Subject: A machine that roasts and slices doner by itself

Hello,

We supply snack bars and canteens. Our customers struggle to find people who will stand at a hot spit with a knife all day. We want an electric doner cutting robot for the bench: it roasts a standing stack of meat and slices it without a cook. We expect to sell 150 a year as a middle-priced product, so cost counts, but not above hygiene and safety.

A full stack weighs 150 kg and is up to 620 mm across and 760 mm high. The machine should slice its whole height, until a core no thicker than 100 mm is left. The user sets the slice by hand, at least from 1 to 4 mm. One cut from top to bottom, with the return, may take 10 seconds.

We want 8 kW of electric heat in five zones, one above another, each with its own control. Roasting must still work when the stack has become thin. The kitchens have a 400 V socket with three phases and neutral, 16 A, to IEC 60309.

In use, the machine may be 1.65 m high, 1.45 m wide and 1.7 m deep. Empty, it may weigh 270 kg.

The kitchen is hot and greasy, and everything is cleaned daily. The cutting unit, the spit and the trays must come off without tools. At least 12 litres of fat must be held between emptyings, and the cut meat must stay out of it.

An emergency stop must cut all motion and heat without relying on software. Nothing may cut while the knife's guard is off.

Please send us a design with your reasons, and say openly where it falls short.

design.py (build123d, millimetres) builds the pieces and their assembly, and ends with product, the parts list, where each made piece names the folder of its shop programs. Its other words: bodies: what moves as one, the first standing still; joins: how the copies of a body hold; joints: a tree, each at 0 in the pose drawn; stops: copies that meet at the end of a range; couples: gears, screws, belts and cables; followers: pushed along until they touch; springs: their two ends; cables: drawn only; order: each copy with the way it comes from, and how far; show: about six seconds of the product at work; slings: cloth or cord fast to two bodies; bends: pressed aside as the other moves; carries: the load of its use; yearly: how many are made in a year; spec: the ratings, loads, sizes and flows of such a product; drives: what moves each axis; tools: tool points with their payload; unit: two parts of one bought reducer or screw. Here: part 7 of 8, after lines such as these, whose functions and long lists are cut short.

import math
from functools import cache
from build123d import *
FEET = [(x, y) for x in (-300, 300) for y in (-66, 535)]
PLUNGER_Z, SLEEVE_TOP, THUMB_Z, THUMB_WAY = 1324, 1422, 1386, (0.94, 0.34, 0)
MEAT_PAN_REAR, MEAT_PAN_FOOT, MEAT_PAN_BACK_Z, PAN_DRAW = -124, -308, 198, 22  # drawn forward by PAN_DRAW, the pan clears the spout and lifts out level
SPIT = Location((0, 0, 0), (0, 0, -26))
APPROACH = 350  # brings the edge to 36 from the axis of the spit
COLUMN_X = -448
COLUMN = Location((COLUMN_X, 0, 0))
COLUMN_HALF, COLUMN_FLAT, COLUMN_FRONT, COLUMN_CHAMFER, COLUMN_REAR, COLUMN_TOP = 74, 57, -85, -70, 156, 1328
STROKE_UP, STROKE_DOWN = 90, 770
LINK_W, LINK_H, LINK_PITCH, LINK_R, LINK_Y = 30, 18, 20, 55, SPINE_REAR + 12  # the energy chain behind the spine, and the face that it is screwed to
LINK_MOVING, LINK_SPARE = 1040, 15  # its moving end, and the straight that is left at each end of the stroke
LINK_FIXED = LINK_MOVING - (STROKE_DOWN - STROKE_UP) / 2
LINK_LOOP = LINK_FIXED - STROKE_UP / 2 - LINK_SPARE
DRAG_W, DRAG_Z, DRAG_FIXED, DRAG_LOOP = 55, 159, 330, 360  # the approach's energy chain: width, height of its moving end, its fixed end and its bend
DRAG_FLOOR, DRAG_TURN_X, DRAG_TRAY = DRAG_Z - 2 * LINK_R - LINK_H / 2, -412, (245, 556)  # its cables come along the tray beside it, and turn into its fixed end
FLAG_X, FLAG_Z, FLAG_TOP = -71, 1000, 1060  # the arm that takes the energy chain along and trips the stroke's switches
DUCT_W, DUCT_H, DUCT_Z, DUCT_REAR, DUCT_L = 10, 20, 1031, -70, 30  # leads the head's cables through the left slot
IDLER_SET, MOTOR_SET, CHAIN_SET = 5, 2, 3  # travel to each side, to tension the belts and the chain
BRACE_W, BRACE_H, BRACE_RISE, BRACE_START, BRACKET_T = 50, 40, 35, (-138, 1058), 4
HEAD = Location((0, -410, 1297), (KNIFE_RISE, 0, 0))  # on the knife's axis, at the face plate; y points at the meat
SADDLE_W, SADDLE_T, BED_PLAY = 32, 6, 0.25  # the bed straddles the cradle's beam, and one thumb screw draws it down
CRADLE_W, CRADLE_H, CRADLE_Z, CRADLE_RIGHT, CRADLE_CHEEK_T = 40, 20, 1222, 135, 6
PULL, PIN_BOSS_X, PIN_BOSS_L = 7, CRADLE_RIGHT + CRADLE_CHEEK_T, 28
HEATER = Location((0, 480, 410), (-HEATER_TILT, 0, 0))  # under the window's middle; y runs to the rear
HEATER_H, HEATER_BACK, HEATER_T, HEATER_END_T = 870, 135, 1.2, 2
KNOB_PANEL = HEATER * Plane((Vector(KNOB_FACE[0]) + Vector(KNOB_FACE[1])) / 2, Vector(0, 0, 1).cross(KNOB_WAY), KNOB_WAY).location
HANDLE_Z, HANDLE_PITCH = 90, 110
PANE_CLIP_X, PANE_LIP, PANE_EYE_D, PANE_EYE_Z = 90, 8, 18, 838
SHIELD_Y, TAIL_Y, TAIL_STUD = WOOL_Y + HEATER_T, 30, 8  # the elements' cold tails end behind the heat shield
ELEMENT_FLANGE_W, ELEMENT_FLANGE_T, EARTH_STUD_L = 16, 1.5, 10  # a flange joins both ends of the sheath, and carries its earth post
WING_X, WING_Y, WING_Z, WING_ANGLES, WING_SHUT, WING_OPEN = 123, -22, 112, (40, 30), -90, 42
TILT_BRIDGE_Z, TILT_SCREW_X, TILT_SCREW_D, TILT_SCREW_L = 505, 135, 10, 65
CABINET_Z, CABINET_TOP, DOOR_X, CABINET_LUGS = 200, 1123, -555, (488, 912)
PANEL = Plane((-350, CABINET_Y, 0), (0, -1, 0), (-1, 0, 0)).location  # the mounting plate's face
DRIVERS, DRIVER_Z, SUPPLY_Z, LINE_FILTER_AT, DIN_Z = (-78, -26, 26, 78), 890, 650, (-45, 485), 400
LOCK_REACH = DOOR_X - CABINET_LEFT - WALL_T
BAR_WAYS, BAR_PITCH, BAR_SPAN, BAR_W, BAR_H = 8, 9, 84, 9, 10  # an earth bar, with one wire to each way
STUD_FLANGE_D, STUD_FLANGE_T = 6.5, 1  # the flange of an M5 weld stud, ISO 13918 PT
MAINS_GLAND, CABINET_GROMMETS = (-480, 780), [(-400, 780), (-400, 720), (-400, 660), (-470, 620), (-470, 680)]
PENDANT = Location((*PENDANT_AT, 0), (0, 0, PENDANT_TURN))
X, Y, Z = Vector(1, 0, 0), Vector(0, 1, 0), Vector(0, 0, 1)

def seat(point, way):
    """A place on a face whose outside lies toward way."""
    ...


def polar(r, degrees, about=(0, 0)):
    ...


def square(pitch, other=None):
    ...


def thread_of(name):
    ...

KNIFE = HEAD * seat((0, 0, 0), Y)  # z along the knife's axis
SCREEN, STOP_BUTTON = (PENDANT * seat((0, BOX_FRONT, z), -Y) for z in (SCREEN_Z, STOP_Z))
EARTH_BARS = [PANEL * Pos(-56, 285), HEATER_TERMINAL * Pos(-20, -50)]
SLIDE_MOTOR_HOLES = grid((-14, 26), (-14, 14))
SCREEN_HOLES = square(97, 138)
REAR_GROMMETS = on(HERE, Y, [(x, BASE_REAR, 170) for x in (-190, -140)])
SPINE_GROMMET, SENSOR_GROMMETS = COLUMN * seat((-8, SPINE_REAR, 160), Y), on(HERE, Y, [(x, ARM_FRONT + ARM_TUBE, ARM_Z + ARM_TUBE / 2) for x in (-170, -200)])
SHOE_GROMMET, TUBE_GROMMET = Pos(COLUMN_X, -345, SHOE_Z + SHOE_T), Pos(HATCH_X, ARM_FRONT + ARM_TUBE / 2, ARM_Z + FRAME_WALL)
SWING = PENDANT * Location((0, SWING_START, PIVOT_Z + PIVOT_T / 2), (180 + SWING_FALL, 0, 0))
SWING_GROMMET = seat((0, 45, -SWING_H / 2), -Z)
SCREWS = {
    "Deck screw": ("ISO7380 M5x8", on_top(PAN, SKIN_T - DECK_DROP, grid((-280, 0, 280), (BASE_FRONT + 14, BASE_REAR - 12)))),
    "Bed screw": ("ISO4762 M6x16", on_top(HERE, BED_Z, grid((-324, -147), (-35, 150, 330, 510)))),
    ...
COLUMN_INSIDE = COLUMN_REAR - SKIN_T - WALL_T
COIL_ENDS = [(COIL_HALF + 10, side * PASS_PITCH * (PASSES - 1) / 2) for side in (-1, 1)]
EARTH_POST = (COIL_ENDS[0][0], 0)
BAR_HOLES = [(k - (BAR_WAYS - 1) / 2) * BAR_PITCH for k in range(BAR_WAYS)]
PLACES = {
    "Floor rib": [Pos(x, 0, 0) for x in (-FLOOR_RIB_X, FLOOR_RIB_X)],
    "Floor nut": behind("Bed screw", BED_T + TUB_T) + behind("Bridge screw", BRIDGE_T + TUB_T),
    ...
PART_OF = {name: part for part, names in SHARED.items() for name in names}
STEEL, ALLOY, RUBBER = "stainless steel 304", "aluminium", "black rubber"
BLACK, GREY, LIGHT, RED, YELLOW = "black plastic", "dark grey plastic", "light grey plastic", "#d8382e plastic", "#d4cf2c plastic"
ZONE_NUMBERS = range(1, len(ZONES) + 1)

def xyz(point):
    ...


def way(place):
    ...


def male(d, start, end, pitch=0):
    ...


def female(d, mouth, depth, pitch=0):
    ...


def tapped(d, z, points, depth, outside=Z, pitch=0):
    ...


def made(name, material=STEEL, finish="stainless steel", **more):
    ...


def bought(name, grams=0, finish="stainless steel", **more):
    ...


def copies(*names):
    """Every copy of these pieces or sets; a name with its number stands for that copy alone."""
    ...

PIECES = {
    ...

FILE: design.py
    "Lift idler": bought("idler pulley HTD 5M, 24 teeth, with ball bearings", 75, ALLOY),
    "Lift idler sleeve": bought("idler pulley HTD 5M, 24 teeth, with ball bearings", 25),
    "Lift belt": bought("timing belt round-tooth 5 mm x 25, 2308 long", 220, RUBBER, material="rubber", flexible=True),
    "Motor belt": bought("timing belt round-tooth 5 mm x 15, 480 long", 28, RUBBER, material="rubber", flexible=True),
    # carriage and arm
    "Lift carriage": made("Lift carriage"),
    "Clamp block": made("Clamp block"),
    "Clamp plate": made("Clamp plate"),
    "Bracket web": made("Bracket web"),
    "Cable duct": made("Cable duct"),
    "Duct side": made("Duct side"),
    "Chain arm": made("Chain arm"),
    "Chain anchor": made("Chain anchor"),
    "Energy chain": bought("energy chain 13 x 25 inside, radius 55, 640 long, with end brackets and strain relief", 170, BLACK, material="PA6", flexible=True),
    "Bracket side": made("Bracket side"),
    "Brace": made("Brace"),
    "Arm shoe": made("Arm shoe"),
    "Shoe lid": made("Shoe lid"),
    "Shoe hatch": made("Shoe hatch"),
    "Cross arm": made("Cross arm"),
    "Arm cap": made("Arm cap"),
    "Sensor cheek": made("Sensor cheek"),
    "Cradle beam": made("Cradle beam"),
    "Pin cheek": made("Pin cheek"),
    "Splash shield": made("Splash shield"),
    "Arm grommet": bought("rubber grommet 8 for a 13 hole in 6 plate", 1, RUBBER, material="rubber"),
    "Sensor grommet": bought("rubber grommet 6 for an 11 hole in 2 sheet", 1, RUBBER, material="rubber"),
    "Guard switch": bought("fail-safe inductive switch M12, 24 V, two safety outputs, range 4, IP69K", 35, threads=[male(12, 0, -56, 1)]),
    "Pin boss": made("Pin boss"),
    "Feeler boss": made("Feeler boss"),
    "Pull pin": made("Pull pin", threads=[male(6, PIN_BOSS_L + 16, PIN_BOSS_L - 1)]),
    "Pin spring": made("Pin spring", "stainless steel 304", "stainless steel"),
    "Pin nut": bought("ISO4032 M6"),
    "Ball knob": bought("ball knob 25, M6, DIN 319", 11, BLACK, threads=tapped(6, 0, [(0, 0)], 13, -Z)),
    "Angle sensor": bought("magnetic angle sensor, 0.5 to 4.5 V, IP67", 22, BLACK),
    "Sensor magnet": bought("MAGNET 6x2.5"),
    "Feeler bearing inner": bought("BEARING 688"),
    "Feeler bearing outer": bought("BEARING 688"),
    "Stop pin": bought("slotted spring pin 4 x 16, ISO 8752", 1),
    "Spring pin": bought("round-head grooved pin 4 x 25, ISO 8746", 3),
    "Feeler spring": made("Feeler spring", "stainless steel 304", "stainless steel"),
    "Feeler": made("Feeler"),
    "Feeler shaft": made("Feeler shaft"),
    "Feeler lever": made("Feeler lever"),
    "Drive lug": made("Drive lug"),
    "Pin lug": made("Pin lug"),
    "Lever pin": bought("round-head grooved pin 4 x 15, ISO 8746", 2),
    # cutting unit
    "Bed side": made("Bed side"),
    "Bed tail": made("Bed tail"),
    "Saddle": made("Saddle"),
    "Bed thumb screw": bought("captive knurled thumb screw M5 x 26, head 28", 65, threads=[male(5, 2 - CRADLE_H, -CRADLE_H - SADDLE_T)]),
    "Guide screw": bought("shoulder screw 5.5 x 2.5, M4, DIN 923", 2, threads=[male(4, 0, -6)]),
    "Thickness nut": bought("ISO4032 M6", material=STEEL),
    "Motor housing": made("Motor housing"),
    "Housing tail": made("Housing tail"),
    "Face plate": made("Face plate"),
    "Blade guard": made("Blade guard"),
    "Guard screw": made("Guard screw", threads=[male(5, -1.6, -7)]),
    "Guard pin": bought("shoulder screw 4 x 2.5, M3, DIN 923", 1, threads=[male(3, 0, -4.5)]),
    "Knife socket": bought("circular connector M12 T, 4 pins, panel, front mount, 63 V 12 A, IP67", 14, "chrome", threads=[male(16, 0, -8, 1.5), male(12, 12, 4, 1)]),
    "Socket nut": bought("connector lock nut M16 x 1.5", 3, "chrome", threads=tapped(16, 3, [(0, 0)], 3, pitch=1.5)),
    "Knife plug": bought("angled circular plug M12 T, 4 pins, 63 V 12 A, IP67", 22, BLACK, threads=tapped(12, 4, [(0, 0)], 8, -Z, 1)),
    "Thickness spring": bought("wave spring washer 6.4 x 12, 1.3 high, 70 N when pressed to 0.5", 0.3),
    "Thickness screw": made("Thickness screw", threads=[male(6, -12, -31)]),
    "Thickness clip": bought("DIN6799 5"),
    "Spindle case": made("Spindle case", "aluminium 6061-T6", "aluminium"),
    "Bearing retainer": made("Bearing retainer", "aluminium 6061-T6", "aluminium"),
    "Knife seal": bought("shaft seal 15 x 24 x 7 FKM", 4, RUBBER, material="rubber FKM"),
    "Knife bearing inner": bought("BEARING 6001"),
    "Knife bearing outer": bought("BEARING 6001"),
    "Knife motor": bought("brushless motor 42 x 84, 48 V 150 W, 4000 rpm, 0.36 N m, IP65", 560, BLACK),
    "Knife rotor": bought("brushless motor 42 x 84, 48 V 150 W, 4000 rpm, 0.36 N m, IP65", 190),
    "Knife spindle": made("Knife spindle"),
    "Blade": made("Blade", "stainless steel 420", "stainless steel"),
    "Blade screw": made("Blade screw", threads=[male(6, -2, -8)]),
    "Blade pin": bought("ISO2338 3x5"),
    "Spindle circlip": bought("external circlip 12, DIN 471", 0.6, flexible=True),
    # heater slide
    "Slide motor": bought("worm gear motor 24 V 10 W, 10 rpm, 5 N m", 330, ALLOY, threads=tapped(4, 0, SLIDE_MOTOR_HOLES, 9)),
    "Slide motor shaft": bought("worm gear motor 24 V 10 W, 10 rpm, 5 N m", 35),
    "Sprocket": bought("sprocket 06B, 10 teeth, bore 10 with a flat", 50, threads=[female(4, seat((0, 10, -12), Y), 6)]),
    "Idler sprocket": bought("idler sprocket 06B, 10 teeth, with ball bearing", 35),
    "Idler sprocket sleeve": bought("idler sprocket 06B, 10 teeth, with ball bearing", 17),
    "Chain": bought("roller chain 06B-1, 1333 mm long", 545),
    "Heater carriage": made("Heater carriage"),
    "Bush block": made("Bush block"),
    "Bush tie": made("Bush tie"),
    "Chain tab": made("Chain tab"),
    "Chain clamp": made("Chain clamp"),
    "Bush": bought("flanged polymer plain bush 20 x 23 x 12", 3, GREY, material="acetal (POM)"),
    "Roller": made("Roller", "acetal (POM)", "#1c8a2c plastic"),
    "Roller axle": made("Roller axle", threads=[male(8, -2.6, -15)]),
    "Roller nut": bought("ISO4032 M8"),
    "Tilt stand": made("Tilt stand"),
    "Tilt bridge": made("Tilt bridge"),
    "Tilt screw": bought("star knob 63 with ball-point stud M10 x 65, DIN 6336", 105, BLACK, threads=[male(TILT_SCREW_D, 0, TILT_SCREW_D / 2 - TILT_SCREW_L)]),
    # heater
    "Right pillar": made("Right pillar"),
    "Left pillar": made("Left pillar"),
    "Heater top": made("Heater top"),
    "Heater bottom": made("Heater bottom"),
    "Reflector": made("Reflector"),
    "Reflector fork": made("Reflector fork"),
    "Window frame": made("Window frame"),
    "Heater back": made("Heater back"),
    "Back rib": made("Back rib"),
    "Wire handle": made("Wire handle"),
    "Handle nut": bought("ISO4032 M4"),
    "Tilt cheek": made("Tilt cheek"),
    "Tail bar": made("Tail bar"),
    "Tilt nut": bought("ISO4032 M8", material=STEEL),
    "Tilt pivot": bought("shoulder screw 10 x 8, M8, DIN 923", 14, threads=[male(8, 0, -11)]),
    "Star knob": bought("star knob 50, M8 x 20, DIN 6336", 46, BLACK, threads=[male(8, 0, -20)]),
    "Tilt washer": bought("ISO7089 M8"),  # or a shim of the thickness that fills the gap
    "Pane": bought("glass-ceramic pane 228 x 850 x 4, drilled", 1960, "clear", material="glass"),
    "Handle washer": bought("mica washer 4.3 x 9 x 0.8", 0.1, "#b8ad96 paint", material="ceramic"),
    "Back cover": made("Back cover"),
    "Heat shield": made("Heat shield"),
    "Terminal cap": bought("ceramic terminal cap M4", 8, "white paint", threads=tapped(4, 0, [(0, 0)], 10, -Z), material="ceramic"),
    "Pane clip": made("Pane clip"),
    "Element": bought("radiant heating element 230 V 1600 W on a ceramic tile, with earth post and thermal cut-out", 420, "#f01810 paint",
                      threads=[{**male(d, 0, 0), "from": [x, TAIL_Y + long, z], "to": [x, TAIL_Y, z]} for d, long, ends in ((4, TAIL_STUD, COIL_ENDS), (5, EARTH_STUD_L, [EARTH_POST])) for x, z in ends]),
    "Tile": bought("radiant heating element 230 V 1600 W on a ceramic tile, with earth post and thermal cut-out", 700, "#26262a paint", material="ceramic"),
    "Insulation": bought("mineral wool blanket 370 x 843 x 25, 1200 C", 990, "#d8d2c0 paint"),
    "Regulator": bought("energy regulator 230 V 13 A", 55, BLACK, threads=tapped(4, -HEATER_T, [(0, -14), (0, 14)], 6.8)),
    "Regulator spindle": bought("energy regulator 230 V 13 A", 6),
    "Heat knob": bought("push-on control knob 58 for a 6 mm spindle with a flat", 24, BLACK),
    "Pull handle": bought("bridge handle 110, M6, phenolic", 60, BLACK, threads=tapped(6, 0, [(0, -HANDLE_PITCH / 2), (0, HANDLE_PITCH / 2)], 11, -Z)),
    "Pilot lamp": bought("snap-in pilot lamp 10, 230 V", 4, BLACK),
    "Heater terminal": bought("ceramic terminal block, 5 ways with one bridge, 400 V 32 A", 70, "white plastic", material="ceramic"),
    "Heater gland": bought("brass cable gland M25 with strain relief", 70, "chrome", threads=[male(25, 0, -10, 1.5)]),
    "Heater gland nut": bought("brass gland lock nut M25", 14, "chrome", threads=tapped(25, 5, [(0, 0)], 5, pitch=1.5)),
    "Ear doubler": made("Ear doubler"),
    "Wing post": made("Wing post"),
    "Right wing": made("Right wing"),
    "Left wing": made("Left wing"),
    "Wing washer": bought("ISO7089 M5"),
    "Wing spring": bought("DIN137 M5"),
    "Wing pivot": bought("low-head shoulder screw 5, M4, shoulder 2.9 long to order", 2, threads=[male(4, 0, -6)]),
    # control cabinet
    "Cabinet": made("Cabinet"),
    "Cabinet top": made("Cabinet top"),
    "Gland plate": made("Gland plate"),
    "Mounting plate": made("Mounting plate"),
    "Main board": made("Main board", "FR4", "green plastic"),
    "Standoff": bought("STANDOFF M3x12"),
    "Stepper driver": bought("stepper driver 48 V 7 A", 280, BLACK),
    "Knife driver": bought("sensorless brushless motor driver 48 V 15 A", 250, BLACK),
    "Drive supply": bought("enclosed power supply 48 V 21 A 1000 W", 1740, ALLOY),
    "Control supply": bought("enclosed power supply 24 V 8.4 A 200 W", 420, ALLOY),
    "Line filter": bought("mains filter 250 V 10 A", 220, ALLOY),
    "Top hat": bought("top hat rail 35 x 7.5 x 208", 70, "zinc steel"),
    "Breaker": bought("circuit breaker, 3 poles, 400 V C16", 340, LIGHT, material="PA6"),
    "Control breaker": bought("circuit breaker, 1 pole and neutral, 230 V C10", 120, LIGHT, material="PA6"),
    "Contactor": bought("contactor, 4 poles, 400 V 25 A, coil 24 V", 400, LIGHT, material="PA6"),
    "Stop relay": bought("emergency stop safety relay 24 V, two channels, monitored reset, 3 contacts 6 A", 190, LIGHT, material="PA6"),
    "Terminal row": bought("rail terminals, 7 ways with neutral, earth, a 2 A and a 10 A fuse", 110, LIGHT, material="PA6"),
    "Brake relay": bought("power relay, flange mount, 3 changeover contacts 16 A, coil 24 V", 75, LIGHT),
    "Brake resistor": bought("aluminium-housed brake resistor, 3 x 1.5 ohm in star, 60 W", 140, ALLOY),
    "Earth bar": bought("brass earth terminal bar, 8 ways of 10 mm2, with clamp screws", 65, "brass", material="brass"),
    "Gland": bought("cable gland M25 with strain relief", 25, LIGHT, threads=[male(25, 0, -10, 1.5)]),
    "Gland nut": bought("gland lock nut M25", 4, LIGHT, threads=tapped(25, 5, [(0, 0)], 5, pitch=1.5)),
    "Fixed leaf": bought("butt hinge 46 x 44", 40),
    "Door leaf": bought("butt hinge 46 x 44", 30),
    "Cabinet door": made("Cabinet door"),
    "Fan": bought("fan 120 x 25, 24 V 3 W", 150, BLACK, threads=tapped(4, 0, square(105), 14)),
    "Fan filter": bought("fan filter and louvred grille 120, IP54", 60, LIGHT),
    "Door frame": made("Door frame"),
    "Door seal": bought("self-adhesive EPDM foam tape 10 x 3, 2350 long", 12, RUBBER, material="foam"),
    "Mains plug": bought("industrial plug IEC 60309, 400 V 16 A, 5 poles", 180, LIGHT),
    "Earth stud": bought("weld stud M5 x 10, ISO 13918 PT", 1.5, threads=[male(5, EARTH_STUD_L, STUD_FLANGE_T)], material=STEEL),
    "Stud tag": bought("ring terminal M5, 4 mm2", 0.5, "brass"),
    "Stud nut": bought("ISO4032 M5"),
    "Lock": bought("quarter-turn cabinet lock 22", 35, threads=[male(22, 0, -16, 1.5)]),
    "Lock plug": bought("quarter-turn cabinet lock 22", 45, threads=tapped(5, LOCK_REACH - 2.8, [(0, 0)], 11.8, -Z)),
    "Lock tongue": bought("lock tongue 35 with lead-in ramps, square 8", 17),
    "Lock nut": bought("lock nut M22 x 1.5", 8, threads=tapped(22, 5, [(0, 0)], 5, pitch=1.5)),
    "Tie mount": bought("self-adhesive cable tie mount 19 x 19 with its tie", 1.5, LIGHT, material="PA6"),
    "Switch bezel": bought("main switch handle, 22 mm mount", 25, YELLOW, threads=[male(22, 0, -15, 1.5)]),
    "Switch grip": bought("main switch handle, 22 mm mount", 8, RED),
    "Main switch": bought("load break switch, 4 poles, 400 V 25 A", 150, LIGHT, threads=tapped(22, 0, [(0, 0)], 14, pitch=1.5)),
    # pendant
    "Pendant pivot": bought("shoulder screw 12 x 25, M10, ISO 7379", 45, threads=[male(10, 0, -16)]),
    "Pendant nut": bought("ISO4035 M10"),
    "Pendant washer": bought("nylon washer 13 x 36 x 1", 1, "white plastic", material="PA6"),
    "Pendant spring": bought("wave spring washer 13 x 24 x 1.2, DIN 137 B, 2.5 high, pressed to 2", 3),
    "Pendant head washer": bought("shim washer 13 x 24 x 2", 5),
    "Pendant stop": made("Pendant stop"),
    "Pendant hub": made("Pendant hub"),
    "Pendant hood": made("Pendant hood"),
    "Pendant roof": made("Pendant roof"),
    "Pendant chassis": made("Pendant chassis"),
    "Pendant box": made("Pendant box"),
    "Swing arm": made("Swing arm"),
    "Swing grommet": bought("rubber grommet 11 for a 16 hole in 2 sheet", 2, RUBBER, material="rubber"),
    "Swing riser": made("Swing riser"),
    "Touch panel": bought("touch panel 4.3 inch, 24 V 5 W, RS-485", 300, "#303234 plastic", threads=tapped(3, 0, SCREEN_HOLES, 5.2, -Z)),
    "Screen glass": bought("touch panel 4.3 inch, 24 V 5 W, RS-485", 18, "#7d8084 plastic"),
    "Stop bezel": bought("mushroom head 40, twist release, 22 mm mount", 15, YELLOW, threads=[male(22, 0, -15, 1.5)]),
    "Mushroom": bought("mushroom head 40, twist release, 22 mm mount", 18, RED),
    "Reset button": bought("push button 16, 1 NO, 24 V 2 A, IP65", 12, threads=[male(16, 0, -12, 1)]),
    "Reset nut": bought("push button lock nut M16 x 1", 3, threads=tapped(16, 3, [(0, 0)], 3, pitch=1)),
    "Stop contacts": bought("emergency stop contact block, 2 NC, 24 V 3 A", 30, BLACK, threads=tapped(22, 0, [(0, 0)], 14, pitch=1.5)),
    **{name: bought(standard) for name, (standard, _) in SCREWS.items() if name not in PART_OF},
    "Tile screw": bought(SCREWS["Tile screw"][0], finish="blackened steel"),
}
BODIES = {
    "frame": [],
    "plunger": copies("Plunger", "Plunger bush"),
    "spit": copies("Reducer wheel", "Taper cone", "Spit bearing inner", "Drive hub", "Hub cap", "Spit shaft", "Spit cup", "Spit tube", "Spit flange", "Spit bar",
        "Spit key", "Hub pin", "Cap set screw", "Drive ball", "Centre ball", "Spit tip", "Wide plate", "Small plate"),
    "spit rotor": copies("Reducer worm", "Spit rotor"),
    "approach": copies("Base block", "Ball nut", "Sled", "Nut block", "Sled screw", "Nut screw", "Nut block screw", "Foot plate", "Spine", "Crown plate", "Left cheek",
        "Motor cheek", "Right skin", "Left skin", "Column back", "Front strip", "Cap frame", "Column cap", "Motor hood", "Filter box", "Filter shelf", "Idler ear",
        "Slot lip", "Filter nut", "Foot plate screw", "Lift rail screw", "Lift idler screw", "Cheek screw", "Lift motor screw", "Brake screw", "Encoder screw",
        "Cap frame screw", "Cap screw", "Cap edge screw", "Cap bolt", "Column back screw", "Skin screw", "Skin foot screw", "Strip screw", "Filter screw", "Skin nut",
        "Lift idler nut", "Lift motor nut", "Filter mat", "Spine grommet", "Lift rail", "Lift buffer", "Home switch", "Home switch nut", "Lift motor", "Brake", "Encoder",
        "Axle bearing outer", "Lift idler sleeve", "Lift belt", "Motor belt", "Approach chain", "Drag flange screw", "Drag flange nut", "Strip nut", "Chain anchor", "Energy chain", "Fixed end screw",
        "Earth stud-4", "Stud tag-4", "Stud nut-4"),
    "ball screw": copies("Front support ring", "Rear support ring", "Ball screw", "Screw lock nut", "Coupling", "Coupling screw", "Approach rotor"),
    "carriage": copies("Lift block", "Lift carriage", "Clamp block", "Clamp plate", "Bracket web", "Bracket side", "Duct side", "Brace", "Arm shoe", "Shoe lid",
        "Cable duct", "Chain arm", "Chain arm nut", "Chain arm screw", "Moving end screw",
        "Cross arm", "Arm cap", "Sensor cheek", "Cradle beam", "Pin cheek", "Splash shield", "Arm grommet", "Sensor grommet", "Shield nut", "Pin boss", "Feeler boss",
        "Carriage screw", "Clamp screw", "Sensor screw", "Shield screw", "Pin spring", "Angle sensor", "Feeler bearing outer", "Stop pin", "Spring pin", "Feeler spring",
        "Bed side", "Bed tail", "Guide screw", "Thickness nut", "Saddle", "Bed thumb screw", "Guard switch", "Guard switch nut",
        "Shoe hatch", "Hatch screw", "Hatch nut", "Arm cap screw", "Arm cap nut", "Shoe grommet", "Tube grommet"),
    "lift rotor": copies("Lift rotor", "Brake disc", "Motor pulley", "Pinion set screw"),
    "lift axle": copies("Encoder hub", "Encoder set screw", "Lift axle", "Lift pulley key", "Big pulley key", "Axle bearing inner", "Lift pulley", "Big pulley",
        "Axle set screw"),
    "lift idler": copies("Lift idler"),
    "pull pin": copies("Pull pin", "Pin nut", "Ball knob"),
    "feeler": copies("Sensor magnet", "Feeler bearing inner", "Feeler", "Feeler shaft", "Feeler lever", "Drive lug", "Pin lug", "Lever pin"),
    "cutter": copies("Motor housing", "Housing tail", "Face plate", "Blade guard", "Guard screw", "Face screw", "Knife motor screw", "Guard pin", "Guard nut",
        "Knife socket", "Socket nut", "Knife plug", "Spindle case", "Bearing retainer", "Knife seal", "Knife bearing outer", "Knife motor", "Spindle plug"),
    "thickness knob": copies("Thickness spring", "Thickness screw", "Thickness clip"),
    "knife": copies("Knife bearing inner", "Knife rotor", "Knife spindle", "Blade", "Blade screw", "Blade pin", "Spindle set screw", "Spindle circlip"),
    "sprocket": copies("Slide motor shaft", "Sprocket", "Sprocket set screw"),
    "idler sprocket": copies("Idler sprocket"),
    "slide": copies("Heater carriage", "Bush block", "Bush tie", "Chain tab", "Chain clamp", "Bush", "Bush block bolt", "Tie bolt", "Chain tab screw",
        "Chain clamp screw", "Roller", "Roller axle", "Roller nut", "Flange screw", "Tilt stand", "Tilt bridge"),
    "tilt screw": copies("Tilt screw"),
    "heater": copies("Right pillar", "Left pillar", "Heater top", "Heater bottom", "Reflector", "Window frame", "Heater back", "Back rib", "Wire handle", "Handle nut",
        "Handle washer", "Back cover", "Heat shield", "Tile nut", "Terminal cap", "Tilt washer",
        "Tilt cheek", "Tilt nut", "Tilt pivot", "Star knob", "Pane", "Pane clip", "Frame nut", "Element", "Tile", "Insulation", "Regulator", "Pull handle", "Pilot lamp",
        "Heater terminal", "Back nut", "Heater gland", "Heater gland nut", "Terminal nut", "Frame screw", "Tile screw", "Regulator screw", "Handle screw",
        "Terminal screw", "Wing post screw", "Back screw", "Ear doubler", "Wing post", "Wing washer", "Wing spring", "Wing pivot", "Wing pivot nut", "Earth stud-1",
        "Stud tag-1", "Stud nut-1", "Tail bar", "Reflector fork", "Earth bar-2", "Heater bar screw", "Heater bar nut", "Element tag", "Element nut"),
    **{f"knob {k}": [f"Heat knob-{k}", f"Regulator spindle-{k}"] for k in ZONE_NUMBERS},
    "right wing": copies("Right wing"),
    "left wing": copies("Left wing"),
    "door": copies("Door leaf", "Cabinet door", "Door hinge screw", "Fan screw", "Door nut", "Fan", "Fan filter", "Outlet screw", "Outlet nut", "Earth stud-2", "Stud tag-2", "Stud nut-2", "Lock",
        "Lock nut", "Tie mount-2"),
    "lock": copies("Lock plug", "Lock tongue", "Lock screw"),
    "pendant": copies("Pendant hub", "Pendant hood", "Pendant roof", "Pendant chassis", "Pendant box", "Swing arm", "Swing grommet", "Box nut", "Swing riser",
        "Box screw", "Touch panel", "Screen glass", "Screen screw", "Stop bezel", "Mushroom", "Stop contacts", "Reset button", "Reset nut"),
}

WELDS = {
    "Base tub": ("Front wall", "Rear wall", "Floor rib", "Foot boss", "Post", "Guide beam", "Pivot pad", "Tray housing", "Chain tray"),
    "Front wall": ("Floor rib",),
    "Rear wall": ("Floor rib", "Post", "Rear leg", "Cross member", "Earth stud-3"),
    "Pivot pad": ("Pendant stop",),
    "Post": ("Strut", "Cross member", "Track", "Cabinet lug"),
    "Top arm": ("Strut", "Top arm cap", "Strap stud"),
    "Strap": ("Top sleeve",),
    "Guide beam": ("Cross member", "Rear leg", "Front lug", "Rear lug", "Idler hanger"),
    "Idler cover": ("Idler hanger-2",),
    "Drip pan": ("Pan rib", "Pan collar"),
    "Tray housing": ("Warmer stud",),
    "Meat pan": ("Right pan end", "Left pan end", "Drain socket"),
    "Pan rail": ("Right pan end", "Left pan end"),
    "Spit cup": ("Spit tube", "Spit bar"),
    "Spit flange": ("Spit tube", "Spit bar"),
    "Spine": ("Foot plate", "Crown plate", "Chain anchor"),
    "Foot plate": ("Idler ear", "Earth stud-4"),
    "Column cap": ("Motor hood",),
    "Front strip": ("Filter box",),
    **{name: ("Bracket side", "Duct side") for name in ("Lift carriage", "Bracket web", "Brace")},
    "Duct side": ("Cable duct",),
    "Arm shoe": ("Brace", "Shoe lid", "Cross arm"),
    "Cross arm": ("Sensor cheek",),
    "Cradle beam": ("Sensor cheek", "Pin cheek"),
    "Saddle": ("Bed side",),
    "Pin cheek": ("Pin boss",),
    "Bed tail": ("Bed side", "Thickness nut"),
    "Feeler shaft": ("Feeler lever",),
    "Feeler": ("Drive lug", "Pin lug"),
    "Motor housing": ("Housing tail", "Face plate"),
    "Heater carriage": ("Tilt stand",),
    "Tilt bridge": ("Tilt stand",),
    "Tail bar": ("Tilt cheek",),
    "Heater top": ("Right pillar", "Left pillar", "Reflector fork"),
    "Heater bottom": ("Right pillar", "Left pillar", "Reflector", "Heat shield", "Ear doubler"),
    "Heat shield": ("Right pillar", "Left pillar", "Earth stud-1"),
    "Cabinet door": ("Earth stud-2",),
    "Mounting plate": ("Earth stud-5",),
    "Heater back": ("Tilt cheek", "Back rib", "Right pillar", "Left pillar", "Heater bottom"),
    "Tilt cheek-1": ("Tilt nut-1", "Tilt nut-3"),
    "Tilt cheek-2": ("Tilt nut-2", "Tilt nut-4"),
    "Window frame": ("Pane clip",),
    "Cabinet": ("Cabinet top", "Gland plate", "Mounting plate"),
    "Door frame": ("Cabinet", "Cabinet top", "Gland plate"),
    "Swing arm": ("Pendant hub", "Swing riser"),
    "Pendant hood": ("Swing riser", "Pendant roof", "Pendant chassis"),
}
# Seals, bushes, pins, keys and clinch nuts are sold oversize, and are drawn at the size of their holes
PRESSED = {
    "Base tub": ("Floor nut",),
    "Spit housing": ("Taper cup", "Spit bearing outer", "Spit seal"),
    "Spit shaft": ("Taper cone", "Spit bearing inner", "Spit key", "Hub pin"),
    "Drive hub": ("Hub pin",),
    "Hub cap": ("Centre ball",),
    "Ball screw": ("Front support ring",),
    "Spit rotor": ("Reducer worm",),  # a sliding fit that drives by its flat
    "Left cheek": ("Axle bearing outer-1",),
    "Motor cheek": ("Axle bearing outer-2",),
    "Lift axle": ("Axle bearing inner", "Lift pulley key", "Big pulley key"),
    "Column back": ("Skin nut", "Drag flange nut"),
    "Chain tray": ("Drag foot nut",),
    "Shoe lid": ("Hatch nut",),
    "Arm cap": ("Arm cap nut",),
    "Front strip": ("Strip nut",),
    "Chain arm": ("Chain arm nut",),
    "Lift rotor": ("Brake disc",),
    "Feeler boss": ("Feeler bearing outer",),
    "Feeler shaft": ("Feeler bearing inner",),
    "Sensor cheek": ("Stop pin", "Spring pin"),
    "Feeler lever": ("Lever pin",),
    "Spindle case": ("Knife seal", "Knife bearing outer"),
    "Knife spindle": ("Knife bearing inner", "Blade pin"),
    "Bush block-1": ("Bush-1",),
    "Bush block-2": ("Bush-2",),
    "Left pillar": ("Back nut-1", "Back nut-2", "Back nut-3"),
    "Right pillar": ("Back nut-4", "Back nut-5", "Back nut-6"),
    "Reflector": ("Tile nut",),
    "Heat shield": ("Terminal nut", "Heater bar nut"),
    "Cabinet": ("Cabinet nut", "Hinge nut", "Cabinet front nut"),
    "Cabinet door": ("Door nut", "Outlet nut"),
    "Face plate": ("Guard nut",),
    "Window frame": ("Frame nut",),
    "Pendant chassis": ("Box nut",),
    "Front wall": ("Deck nut-1", "Deck nut-3", "Deck nut-5"),
    "Rear wall": ("Deck nut-2", "Deck nut-4", "Deck nut-6"),
    "Filter shelf": ("Filter nut",),
    "Mounting plate": ("Plate nut", "Standoff"),
    "Plunger": ("Plunger bush",),
    **{f"Heat knob-{k}": (f"Regulator spindle-{k}",) for k in ZONE_NUMBERS},
}
GLUED = {
    "Front strip": ("Slot lip-1", "Slot lip-2"),
    "Right skin": ("Slot lip-3",),
    "Left skin": ("Slot lip-4",),
    "Feeler shaft": ("Sensor magnet",),
    "Deck": ("Deck seal",),
    "Touch panel": ("Screen glass",),  # as sold
    "Door frame": ("Door seal",),  # self-adhesive
    "Cabinet": ("Tie mount-1",),
    "Cabinet door": ("Tie mount-2",),
}
SNAPPED = {
    "Base tub": ("Floor grommet",),
    "Rear wall": ("Grommet-1", "Grommet-2"),
    "Gland plate": ("Grommet-3", "Grommet-4", "Grommet-5", "Grommet-6", "Grommet-7"),
    "Arm shoe": ("Shoe grommet",),
    "Sensor cheek": ("Arm grommet",),
    "Warmer box": ("Warmer grommet",),
    "Spine": ("Spine grommet",),
    "Cross arm": ("Sensor grommet", "Tube grommet"),
    "Swing arm": ("Swing grommet",),
    "Right pillar": ("Pilot lamp",),
    "Top hat": ("Breaker", "Control breaker", "Contactor", "Stop relay", "Terminal row"),
}
CRIMPED = {"Brush holder": ("Brush",)}  # as sold
RESTING = {
    "Drip pan": ("Base tub",),
    "Meat pan": ("Tray housing",),
    "Filter mat": ("Filter shelf",),
    "Pane": ("Pane clip",),
    "Strainer": ("Meat pan",),
    "Standpipe": ("Drain socket",),
    "Pan lid-1": ("Meat pan", "Pan rail"),
    "Pan lid-2": ("Meat pan", "Pan rail"),
    "Flare": ("Right pan end", "Left pan end"),
    "Spit cup": ("Centre ball", "Drive ball"),
    "Wide plate": ("Spit flange",),
    "Small plate": ("Wide plate",),
}


def joins(kind, table):
    return [[*copies(one), other, kind] for one, others in table.items() for other in copies(*others)]


def joint(name, kind, on_body, moves, at, axis, travel=None, **more):
    return {"name": name, "type": kind, "on": on_body, "moves": moves, "at": xyz(at), "axis": xyz(axis), **({"range": list(travel)} if travel else {}), **more}


def turns(name, on_body, place, travel=None, **more):
    return joint(name, "hinge", on_body, name, place, way(place), travel, **more)


def stop(name, at, *between):
    return {"joint": name, "at": at, "between": copies(*between)}


def drive(name, motor, rotor, rated, peak, speed, **more):
    return {"joint": name, "by": copies(motor, rotor), "rated": rated, "peak": peak, "speed": speed, **more}


def put(comes_from, travel, *names):
    return [{"put": copies(*names), "from": xyz(comes_from), "travel": travel}]


def steered(path, *names):
    return [{"put": copies(*names), "path": [xyz(move) for move in path]}]


def first(*names):
    return [{"put": copies(*names)}]


def wound(*names):
    return [{"put": [copy], "in_place": "wound"} for copy in copies(*names)]


def along_axes(travel, *names):
    """Each copy goes in along its own z; those that point one way share a step."""
    steps = {}
    for name in names:
        for copy, place in zip(copies(name), PLACES[name]):
            steps.setdefault((name, *way(place)), []).append(copy)
    return [{"put": group, "from": list(key[1:]), "travel": travel} for key, group in steps.items()]


def earthed(k, comes_from):
    return [step for name in ("Earth stud", "Stud tag", "Stud nut") for step in put(comes_from, 15, f"{name}-{k}")]


def screwed(*names):
    return [step for name in names for step in along_axes(thread_of(name)[1] + 2, name)]


def railed(name, blocks, shift):
    """A rail's screws; the blocks are slid aside for those at their end of the rail."""
    middle = sum(place.position.dot(shift) for place in PLACES[name]) / len(PLACES[name])
    step, = screwed(name)
    covered = [copy for copy, place in zip(step["put"], PLACES[name]) if place.position.dot(shift) < middle]
    return [{**step, "put": [copy for copy in step["put"] if copy not in covered]}, {**step, "put": covered, "aside": {block: xyz(shift) for block in copies(blocks)}}]


def group(name, path, *steps, **more):
    """A group that is built on the bench, then brought in along its path."""
    return [{"group": name, "steps": sum(steps, [])}, {"put": ["@" + name], "path": [xyz(move) for move in path], **more}]


AHEAD, UPRIGHT = Vector(way(KNIFE)), Vector(way(HEAD))  # the cutting unit's y and z
REARWARD, SKYWARD = Plane(HEATER).y_dir, Plane(HEATER).z_dir
FACING, KNOB_OUT, SPIT_X = Vector(way(SCREEN)), Vector(way(KNOB_PANEL)), Plane(SPIT).x_dir
ORDER = sum([
    # the frame is welded up
    first("Base tub"), put(-Z, 10, "Floor nut"), put(Z, 40, "Floor rib"), group("front wall", [-60 * Y], first("Front wall"), put(-Z, 10, *PRESSED["Front wall"])),
    group("rear wall", [60 * Y], first("Rear wall"), put(-Z, 10, *PRESSED["Rear wall"]), earthed(3, -Y)), put(-Z, 40, "Foot boss", "Pivot pad"), put(-Z, 30, "Pendant stop"), put(Y, 80, "Post", "Rear leg"), put(Y, 100, "Cross member"),
    put(X, 60, "Guide beam"), put(-Y, 30, "Front lug", "Cabinet lug"), put(Z, 60, "Rear lug"), put(-Z, 60, "Idler hanger"), put(X, 20, "Idler cover"), put(X, 30, "Track"),
    put(Z, 80, "Strut"), put(Z, 80, "Top arm"), put(-Y, 30, "Top arm cap"), put(Z, 30, "Strap stud"), put(-Y, 60, "Tray housing"), put(-Z, 20, "Warmer stud"),
    group("chain tray", [-40 * X], first("Chain tray"), put(-Z, 10, "Drag foot nut")),
    put(-Z, 40, "Warmer"), put(-Z, 30, "Warmer spacer"), put(-Z, 40, "Warmer box"), put(-Z, 12, "Warmer nut"), put(Y, 15, "Warmer grommet"),
    *[group(f"foot {k}", [-30 * Z], first(f"Foot-{k}", f"Foot stem-{k}"), put(Z, 35, f"Foot nut-{k}")) for k in range(1, len(FEET) + 1)],
    put(-Z, 20, "Floor grommet"), put(Y, 20, "Grommet-1", "Grommet-2"),
    # approach axis
    group("rail bed", [28 * Z, 150 * X, 400 * Z], first("Rail bed"), put(Z, 40, "Base rail", "Base block"), railed("Base rail screw", "Base block", APPROACH * Y), put(Z, 60, "Stop angle"), screwed("Stop angle screw"),
          put(Z, 30, "End switch-1", "End switch-2"), put(-Z, 15, "Switch nut-1", "Switch nut-2")), along_axes(25, "Buffer"),

    steered([100 * Z, 75 * X, 300 * Z], "Bed screw"), steered([60 * Y, 200 * X, 300 * Z], "Sled"), steered([100 * Z, 75 * X, 300 * Z], "Sled screw"), put(Z, 250, "Riser"),
    put(Z, 40, "Brush holder", "Brush"), screwed("Brush screw"),
    group("ball screw", [300 * Z], first("Ball screw", "Ball nut"), put(-Y, 90, "Nut block"), screwed("Nut screw"), put(-Y, 30, "Front support", "Front support ring"),
          put(Y, 60, "Rear support", "Rear support ring"), put(Y, 35, "Screw lock nut"), put(Y, 25, "Coupling"),
          group("approach motor", [70 * Y], first("Motor angle"), put(Y, 30, "Approach motor", "Approach rotor"), screwed("Approach motor screw"), put(-Y, 15, "Approach motor nut")), screwed("Coupling screw")),
    screwed("Support screw", "Motor angle screw", "Nut block screw"),
    # spit drive
    group("spit drive", [300 * Z], first("Spit bridge"), put(-Z, 100, "Reducer", "Reducer wheel", "Reducer worm"), put(X, 30, "Spit motor", "Spit rotor"), screwed("Spit motor screw"),
          group("spit bearings", [100 * Z], first("Spit housing"), put(Z, 70, "Taper cup", "Taper cone"), put(Z, 150, "Spit shaft"), put(Z, 50, "Spit bearing inner", "Spit bearing outer"), put(Z, 35, "Spit seal"), put(SPIT_X, 20, "Spit key")),
          screwed("Reducer screw")),
    screwed("Bridge screw"),
    # heater slide's drive
    steered([-40 * X, 200 * Z], "Slide motor", "Slide motor shaft"), screwed("Slide motor screw"), put(X, 40, "Sprocket"), screwed("Sprocket set screw"),
    put(-Z, 80, "Idler sprocket", "Idler sprocket sleeve"), put(-Z, 70, "Chain idler nut"), screwed("Chain idler screw"), put(-Z, 35, "End switch-3", "End switch-4", "End switch-5"), put(-Z, 20, "Switch nut-3", "Switch nut-4", "Switch nut-5"), wound("Chain"),
    # pendant
    put(-Z, 10, "Pendant washer"),
    group("pendant", [-30 * Z], first("Pendant hub"), put(FACING, 30, "Swing arm"), put(way(SWING * SWING_GROMMET), 12, "Swing grommet"), put(FACING, 30, "Swing riser"), put(FACING, 30, "Pendant hood"),
          group("pendant chassis", [120 * FACING], first("Pendant chassis"), put(Z, 10, "Box nut")), put(Z, 30, "Pendant roof"),
          group("pendant box", [120 * FACING], first("Pendant box"), put(FACING, 50, "Touch panel", "Screen glass"), screwed("Screen screw"),
                put(-Z, 35, "Reset button"), steered([30 * Z, -90 * FACING], "Reset nut"), put(FACING, 30, "Stop bezel", "Mushroom"), put(-FACING, 90, "Stop contacts")),
          screwed("Box screw")),
    put(-Z, 10, "Pendant spring"), put(-Z, 10, "Pendant head washer"), put(-Z, 45, "Pendant pivot"), steered([15 * Z, -60 * X, 250 * Z], "Pendant nut"),
    # the base is closed
    screwed("Tub side screw"), group("deck", [45 * Z, -800 * Y], first("Deck"), put(-Z, 10, "Deck seal")), screwed("Deck screw"),
    put(Z, 30, "Drive hub"), put(SPIT_X, 55, "Hub pin"), group("hub cap", [30 * Z], first("Hub cap"), put(Z, 20, "Centre ball"), put(-Z, 25, "Drive ball")), screwed("Cap set screw"),
    # column
    group("column", [300 * Z], first("Foot plate"), put(Z, 30, "Idler ear"), earthed(4, Z), put(Z, 30, "Spine"), put(Z, 30, "Crown plate"), put(Y, 15, "Chain anchor", "Spine grommet"),
          group("lift idler", [-IDLER_SET * Z, -100 * Y], first("Lift idler", "Lift idler sleeve"), screwed("Lift idler screw"), put(-X, 15, "Lift idler nut")),
          along_axes(25, "Lift buffer"), put(Y, 35, "Home switch"), put(Y, 15, "Home switch nut"),
          group("lift drive", [150 * Z], first("Motor cheek"), put(-X, 20, "Axle bearing inner-2", "Axle bearing outer-2"), put(-X, 50, "Lift axle"), put(Y, 15, "Lift pulley key", "Big pulley key"), put(-X, 90, "Lift pulley"),
                group("left cheek", [-45 * X], first("Left cheek"), put(X, 20, "Axle bearing inner-1", "Axle bearing outer-1")), put(-X, 30, "Encoder", "Encoder hub"), screwed("Encoder screw", "Encoder set screw"),
                put(-X, 50, "Lift motor", "Lift rotor"), screwed("Lift motor screw"), put(X, 20, "Lift motor nut"), put(-X, 30, "Brake", "Brake disc"), screwed("Brake screw"),
                put(X, 35, "Big pulley", "Motor pulley"), screwed("Axle set screw", "Pinion set screw"), wound("Motor belt")),
          screwed("Cheek screw"), put(-Y, 40, "Lift rail", "Lift block"), railed("Lift rail screw", "Lift block", -STROKE_DOWN * Z), put(-Y, 60, "Clamp plate"), wound("Lift belt")),
    screwed("Foot plate screw"),
    # carriage and arm
    put(-Y, 60, "Clamp block"),
    group("arm", [-100 * Y], first("Lift carriage"), put(-Y, 30, "Bracket side", "Duct side"), put(-X, 30, "Cable duct"), put(-Y, 120, "Bracket web"), put(Z, 100, "Brace"), put(Z, 40, "Arm shoe"), put(Z, 30, "Cross arm"),
          group("shoe lid", [30 * Z], first("Shoe lid"), put(-Z, 10, "Hatch nut")),
          put(X, 20, "Sensor cheek"), group("cradle", [30 * X], first("Cradle beam"), put(X, 20, "Pin cheek"), put(X, 20, "Pin boss"))),
    screwed("Carriage screw", "Clamp screw"), steered([10 * Z, 28 * X, 50 * Z], "Shoe grommet"), steered([10 * Z, -60 * X], "Tube grommet"),
    put(Z, 20, "Shoe hatch"), group("arm cap", [-35 * X], first("Arm cap"), put(-Y, 10, "Arm cap nut")), screwed("Hatch screw", "Arm cap screw"),
    group("chain arm", [-80 * X], first("Chain arm"), put(-Y, 10, "Chain arm nut")), screwed("Chain arm screw"), put(Y, 100, "Energy chain"), screwed("Moving end screw", "Fixed end screw"),
    # the column's covers
    group("column back", [40 * Y], first("Column back"), put(-Y, 10, "Skin nut", "Drag flange nut")), screwed("Column back screw"),
    steered([3 * Y, 20 * Z, -150 * X], "Approach chain"), screwed("Drag flange screw", "Drag foot screw"),
    group("left skin", [-100 * X], first("Left skin"), put(Y, 20, "Slot lip-4")), group("right skin", [20 * X, 1300 * Z], first("Right skin"), put(Y, 20, "Slot lip-3")), screwed("Skin screw"),
    group("front strip", [1300 * Z], first("Front strip"), put(-Z, 10, "Strip nut"), put(-Y, 20, "Filter box"), put(Y, 20, "Slot lip-1", "Slot lip-2"),
          group("filter shelf", [-30 * Z], first("Filter shelf"), put(Y, 10, "Filter nut"), put(Z, 25, "Filter mat")), screwed("Filter screw")),
    screwed("Strip screw", "Skin foot screw"), put(Z, 30, "Cap frame"), screwed("Cap frame screw"),
    group("column cap", [15 * Y, 200 * Z], first("Column cap"), put(-Z, 60, "Motor hood")), screwed("Cap screw", "Cap edge screw", "Cap bolt"),
    # feeler
    put(X, 30, "Stop pin", "Spring pin", "Arm grommet"), put(Y, 15, "Sensor grommet"), put(-X, 45, "Pin spring"), put(-X, 70, "Pull pin"), put(X, 25, "Pin nut"), put(X, 20, "Ball knob"),
    group("feeler bearing", [-40 * X], first("Feeler boss"), put(X, 20, "Feeler bearing inner-2", "Feeler bearing outer-2"), put(X, 20, "Feeler bearing inner-1", "Feeler bearing outer-1")),
    group("feeler shaft", [30 * X], first("Feeler shaft"), put(X, 20, "Feeler lever"), put(X, 20, "Lever pin"), put(-X, 10, "Sensor magnet")),
    put(-X, 20, "Angle sensor"), screwed("Sensor screw"), put(Z, 30, "Feeler spring"),
    group("feeler", [3.5 * X, 60 * Y], first("Feeler"), put(-X, 10, "Drive lug"), put(X, 10, "Pin lug"), aside={copy: xyz(PULL * X) for copy in BODIES["pull pin"]}),
    put(-X, 70, "Guard switch"), put(-X, 25, "Guard switch nut"), put(-Y, 250, "Splash shield"), screwed("Shield screw"), put(Y, 15, "Shield nut"),
    # the cutting unit is built on the bench, and goes on and off whole
    group("cutting unit", [150 * Z], first("Motor housing"), group("face plate", [30 * AHEAD], first("Face plate"), along_axes(8, "Guard nut")), put(-AHEAD, 20, "Housing tail"), put(-X, 15, "Knife socket"), put(X, 12, "Socket nut"),
          group("spindle", [-12 * AHEAD, -100 * UPRIGHT], first("Spindle case"), put(AHEAD, 15, "Knife seal"), put(-AHEAD, 45, "Knife bearing inner-1", "Knife bearing outer-1"),
                put(-AHEAD, 35, "Knife bearing inner-2", "Knife bearing outer-2"), put(AHEAD, 50, "Knife spindle"), put(-AHEAD, 25, "Spindle circlip"), put(-AHEAD, 30, "Bearing retainer"),
                put(-AHEAD, 30, "Knife motor", "Knife rotor"), screwed("Knife motor screw"), along_axes(30, "Spindle set screw"), screwed("Spindle plug"), put(AHEAD, 10, "Blade pin")),
          screwed("Face screw"), put(AHEAD, 20, "Blade"), put(AHEAD, 15, "Blade screw"), along_axes(8, "Guard pin"),
          group("bed", [-100 * UPRIGHT], first("Bed tail"), put(X, 20, "Bed side-1"), put(-X, 20, "Bed side-2"), put(Z, 60, "Saddle"), put(-AHEAD, 10, "Thickness nut")),
          along_axes(10, "Guide screw"), put(-AHEAD, 10, "Thickness spring"), put(-AHEAD, 35, "Thickness screw"), put(-UPRIGHT, 30, "Thickness clip"), put(AHEAD, 50, "Blade guard"), along_axes(12, "Guard screw")),
    steered([-28 * Z, 30 * Y, -150 * Z], "Bed thumb screw"), put(-X, 12, "Knife plug"),
    # heater slide
    group("heater carriage", [20 * X, 200 * Z], first("Heater carriage"), put(Z, 30, "Tilt stand"), put(Z, 40, "Tilt bridge"), screwed("Flange screw"), put(-Z, 100, "Bush block", "Bush tie"), screwed("Bush block bolt", "Tie bolt"), along_axes(20, "Bush", "Roller", "Roller axle", "Roller nut")),
    put(-Y, 770, "Guide bar"), screwed("Guide bar screw", "Track stop screw"), put(-X, 15, "Track stop nut"), put(X, 50, "Chain tab"), screwed("Chain tab screw"), put(X, 50, "Chain clamp"), screwed("Chain clamp screw"),
    # heater
    group("heater", [-160 * REARWARD, 200 * Z], first("Heater bottom"),
          group("right pillar", [30 * SKYWARD], first("Right pillar"), put(-REARWARD, 10, *PRESSED["Right pillar"])),
          group("left pillar", [30 * SKYWARD], first("Left pillar"), put(-REARWARD, 10, *PRESSED["Left pillar"])),
          group("reflector", [150 * REARWARD], first("Reflector"), put(REARWARD, 10, "Tile nut")), put(REARWARD, 150, "Insulation"),
          group("heat shield", [170 * REARWARD], first("Heat shield"), put(-REARWARD, 10, "Terminal nut", "Heater bar nut"), earthed(1, REARWARD)),
          group("heater top", [30 * SKYWARD], first("Heater top"), put(-SKYWARD, 15, "Reflector fork")), put(-SKYWARD, 20, "Ear doubler"),
          put(KNOB_OUT, 20, "Pull handle"), screwed("Handle screw"),
          group("heater back", [50 * REARWARD], first("Heater back"), put(REARWARD, 20, "Tilt cheek", "Heater gland"), put(REARWARD, 50, "Tail bar"), along_axes(10, "Tilt nut"), put(-REARWARD, 20, "Back rib", "Heater gland nut")),
          *[put(-REARWARD, 110, f"Element-{k}", f"Tile-{k}") for k in ZONE_NUMBERS], screwed("Tile screw"),
          put(REARWARD, 80, "Terminal cap", "Element tag"), put(REARWARD, 80, "Element nut"),
          group("window", [-80 * REARWARD], first("Window frame"), put(-REARWARD, 15, "Pane clip"), along_axes(8, "Frame nut")), screwed("Frame screw"),
          steered([-28 * KNOB_OUT, 150 * REARWARD], "Regulator", "Regulator spindle"), screwed("Regulator screw"), put(KNOB_OUT, 20, "Heat knob"), put(X, 30, "Pilot lamp"),
          put(REARWARD, 80, "Heater terminal", "Earth bar-2"), screwed("Terminal screw", "Heater bar screw"), put(REARWARD, 30, "Back cover"), screwed("Back screw"),
          put(SKYWARD, 125, "Wing post"), screwed("Wing post screw"), put(SKYWARD, 10, "Wing washer"),
          steered([7 * SKYWARD, -150 * REARWARD.rotate(Axis.Z, WING_ANGLES[0])], "Right wing"), steered([7 * SKYWARD, -150 * REARWARD.rotate(Axis.Z, -WING_ANGLES[1])], "Left wing"), put(SKYWARD, 10, "Wing spring"), put(SKYWARD, 12, "Wing pivot"), put(-SKYWARD, 10, "Wing pivot nut")),
    put(SKYWARD, 50, "Tilt washer"), along_axes(22, "Tilt pivot", "Star knob"), put(Z, 50, "Tilt screw"),
    group("pane", [(PANE_LIP + 1) * SKYWARD, -150 * REARWARD], first("Wire handle"), put(REARWARD, 15, "Handle nut-1", "Handle nut-2"), put(REARWARD, 15, "Handle washer-1", "Handle washer-2"),
          put(REARWARD, 15, "Pane"), put(REARWARD, 10, "Handle washer-3", "Handle washer-4"), put(REARWARD, 10, "Handle nut-3", "Handle nut-4")),
    # control cabinet
    group("cabinet", [100 * Y], first("Cabinet"), put(Y, 15, "Cabinet nut", "Cabinet front nut"), screwed("Cabinet front screw"), put(-Y, 10, "Hinge nut"), group("mounting plate", [-200 * X], first("Mounting plate"), put(X, 14, "Plate nut", "Standoff"), earthed(5, -X)), put(Z, 20, "Cabinet top"), put(-Z, 20, "Gland plate"),
          put(-X, 20, "Door frame"), put(-X, 10, "Door seal"), put(-Z, 20, *SNAPPED["Gland plate"]), along_axes(20, "Gland", "Gland nut"),
          put(-X, 200, "Stepper driver", "Knife driver", "Drive supply", "Control supply", "Line filter", "Top hat", "Earth bar-1", "Brake relay", "Brake resistor"), put(-X, 200, "Main board"),
          screwed("Board screw", "Driver screw", "Supply screw", "Line filter screw", "Top hat screw", "Cabinet bar screw", "Brake unit screw")),
    screwed("Cabinet bolt"), put(-X, 200, "Breaker", "Control breaker", "Contactor", "Stop relay", "Terminal row"), put(Y, 30, "Switch bezel", "Switch grip"), put(-Y, 30, "Main switch"), steered([-35 * Y, -100 * X], "Tie mount-1"),
    group("door", [15 * Y, -100 * X], first("Cabinet door"), earthed(2, X), put(-Y, 10, "Door nut", "Tie mount-2"),
          put(X, 50, "Fan", "Outlet nut"), put(-X, 20, "Fan filter"), screwed("Fan screw", "Outlet screw"), put(-X, 60, "Lock", "Lock plug"), put(X, 50, "Lock nut"), put(X, 20, "Lock tongue"), screwed("Lock screw"),
          put(Y, 20, "Fixed leaf", "Door leaf"), screwed("Door hinge screw")),
    screwed("Hinge screw"), put(X, 30, "Mains plug"),
    # trays, spit and top bearing
    group("drip pan", [45 * Z, -700 * Y], first("Drip pan"), put(Z, 20, "Pan rib", "Pan collar")),
    group("meat pan", [-PAN_DRAW * Y, 200 * Z], first("Meat pan"), put(X, 30, "Right pan end"), put(-X, 30, "Left pan end"), put(-Z, 20, "Drain socket"), put(Z, 40, "Pan rail"),
          steered([90 * Z, -48 * Y, 100 * Z], "Strainer"), put(Z, 170, "Standpipe")),
    put(Z, 60, "Pan lid", "Flare"),
    group("spit", [30 * Z, -200 * Y], first("Spit bar"), put(-Z, 160, "Spit flange"), put(-Z, 160, "Spit tube"), put(-Z, 20, "Spit cup"), put(Z, 20, "Spit tip")),
    put(SPIT_X, 260, "Wide plate"), put(-SPIT_X, 200, "Small plate"),
    group("strap", [40 * Z], first("Strap"), put(-Z, 30, "Top sleeve")), put(Z, 20, "Strap pad"), put(Z, 15, "Strap nut"), group("plunger", [110 * Z], first("Plunger"), put(-Z, 20, "Plunger bush")), put(THUMB_WAY, 15, "Wing screw"),
], [])


def lead(d, finish=RUBBER, **legs):
    """A cable through these points, body by body. A long run within one body is tied down near its ends."""
    corners = [(body, Vector(xyz(point))) for body, points in legs.items() for point in points]
    stations = corners[:1]
    for (body, a), (next_body, b) in zip(corners, corners[1:]):
        if body == next_body and (b - a).length > 130:
            stations += [(body, a + (b - a).normalized() * 45), (body, b - (b - a).normalized() * 45)]
        stations.append((next_body, b))
    steps = [(b - a).normalized() for (_, a), (_, b) in zip(stations, stations[1:])]
    return {"d": d, "finish": finish, "through": [[body, xyz(point), xyz((before + after).normalized())] for (body, point), before, after in zip(stations, steps[:1] + steps, steps + steps[-1:])]}


def at(datum, *points):
    return [datum * Pos(*xyz(point)) for point in points]


def link(d, a, b, out, finish=LIGHT):
    """A wire that arches from one terminal on the mounting plate to another."""
    middle = ((a[0] + b[0]) / 2, (a[1] + b[1]) / 2, out)
    return lead(d, finish, frame=at(PANEL, a, (*a[:2], a[2] + 0.55 * (out - a[2])), middle, (*b[:2], b[2] + 0.55 * (out - b[2])), b))


def out_of_cabinet(terminal, grommet, dx, dy):
    """From a terminal on the mounting plate, down the cabinet and through a grommet."""
    (u, v, w), (x, y) = terminal, CABINET_GROMMETS[grommet]
    down = [(u, v - 14, w + 28), (u, v - 60, 128), (u * 0.7, DIN_Z - 70, 128)] if v > DIN_Z else [(u, v - 14, w + 28)]
    return at(PANEL, terminal, *down) + [(x + dx, y + dy, z) for z in (CABINET_Z + 35, CABINET_Z, CABINET_Z - 30)]


def into_base(grommet, dx, dz):
    x, y, z = xyz(REAR_GROMMETS[grommet])
    return [(-370, 690 + 40 * grommet + dx, 128 + dz), (x - 50, 680 + 30 * grommet + dx, 150 + dz), (x + dx, y + 45, z + dz), (x + dx, y, z + dz), (x + dx, y - 30, z + dz)]


def to_base(terminal, k):
    """One of the five cables that share the rear wall's right grommet."""
    lane = polar(6, 72 * k)
    return out_of_cabinet(terminal, 1, *lane) + into_base(1, *lane)


def to_column(d, terminal, grommet, lane, slot, inside, finish=RUBBER, **beyond):
    """A cable that is tied down on the tray, turns into its own slot of the approach's energy chain."""
    x, low, beside, mouth = COLUMN_X + slot, DRAG_Z - 2 * LINK_R, 2 * DRAG_TURN_X - COLUMN_X - slot, DRAG_FIXED - 15
    down = [(-452 + lane[0], 635 + 35 * grommet + lane[1], 122), (beside - 12, 622 + 10 * grommet, 78), (beside, 585, low + 4), (beside, 545, low - 3), (beside, mouth + 30, low - 3)]
    turn = [(*polar(beside - DRAG_TURN_X, -45 * k, (DRAG_TURN_X, mouth)), low) for k in range(5)]
    bend = [(x, *polar(LINK_R, 30 * k - 90, (DRAG_LOOP, low + LINK_R))) for k in range(7)]
    return lead(d, finish, frame=out_of_cabinet(terminal, 3 + grommet, *lane) + down + turn + [(x, DRAG_FIXED + 8, low)],
                approach=bend + [(x, DRAG_LOOP - 25, DRAG_Z), (x, COLUMN_REAR + 15, DRAG_Z), (x, COLUMN_INSIDE - 4, DRAG_Z)] + at(COLUMN, *inside), **beyond)


def up_spine(d, terminal, lane, slot, inside):
    """A fixed cable that goes on into the spine."""
    x, y, z = SPINE_GROMMET.position + Vector(lane[0] - COLUMN_X, 0, lane[1])
    return to_column(d, terminal, 0, lane, slot, [(x, y + 15, z), (x, y - 8, z), (x, y - 24, z + 10), *inside])


def to_head(d, terminal, lane, slot, carriage, **beyond):
    """A cable that is clamped at both ends of the energy chain, and whose bend rolls with the chain's through the whole stroke.
    It goes on round the spine, through the carriage and the duct, and inside the brace and the arm."""
    y, z, x, duct = LINK_Y + LINK_W / 2 + 1.4 * lane, DUCT_Z + lane, FLAG_X + 5.5, -(BRACE_W + BRACKET_T) / 2
    rise = [(slot + 8, 126, 174), (LINK_R + lane, 128, 300), (LINK_R, 128 + lane, LINK_FIXED + 10), (LINK_R, 102 + lane, LINK_FIXED + 40 - lane), (LINK_R, y, LINK_FIXED + 10), (LINK_R, y, LINK_FIXED - 10)]
    bend = [(u, y, v) for u, v in (polar(LINK_R, -45 * k, (0, LINK_LOOP)) for k in range(5))] + [(-LINK_R, y, LINK_LOOP + LINK_SPARE)]
    over = [(-LINK_R, y, LINK_MOVING - LINK_SPARE), (-LINK_R, y, LINK_MOVING), (-57, y - 2, 1060 + lane), (-62, 62 + lane, 1078 + lane), (x, 41, 1080 + lane), (x, 23 - lane, 1060 + lane / 2), (x, 10 - lane / 2, z + 9), (x, -9, z)]
    through = [(x, -31, z), (-60, -45.5, z), (-46, -51, z), (-33, -56.5, z), (duct, DUCT_REAR, z), (duct, DUCT_REAR - DUCT_L, z), (-20, -117, z + 4)]
    hole = TUBE_GROMMET.position.X - COLUMN_X
    arm = [(lane - 6, -140, 1059), (lane, -200, 1101), (lane, -305, 1168), (lane, -333, 1186), (lane, -345, 1202), (lane + 2, -364, 1216), (hole - 8 + lane, -425, 1214), (hole - 3 + lane, -456, 1213),
           (hole + 0.7 * lane, -475 + 0.7 * lane, 1231), (hole + 10, -476 + lane, 1250), (hole + 34, -475 + lane, 1257)]
    return to_column(d, terminal, 1, (lane, 0), slot, rise + bend, carriage=at(COLUMN, *over, *through, *arm) + [(-320, -475 + lane, 1257)] + carriage, **beyond)


def to_pendant(terminal, k, side, inside):
    """A cable that leaves by the base's floor, and runs inside the swing arm."""
    x = 2.7 * side
    way_in = [(x - 38, -50, 56), (x - 14, -66, 64), (x, -77, 62), (x, -81, 53), (x, -86, 45), (x, -110, 38), (x, -195, 24), (x, -225, 50), (x, -285, 136), (x, -303, 157)]
    return lead(5, frame=to_base(terminal, k) + [(-60, 440, 168 + x), (200, 280, 125 + x), (250 + x, 215, 90), (250 + x, 215, 62), (275 + x, 175, 30)], pendant=at(PENDANT, *way_in, *inside))


def off_bar(bar, k, side=1):
    """The first points of an earth wire, from its own way of a bar."""
    return at(EARTH_BARS[bar] * Pos(BAR_HOLES[k], 0), (0, side * BAR_W / 2, BAR_H / 2), (0, side * 13, 7), (0, side * 22, 20))
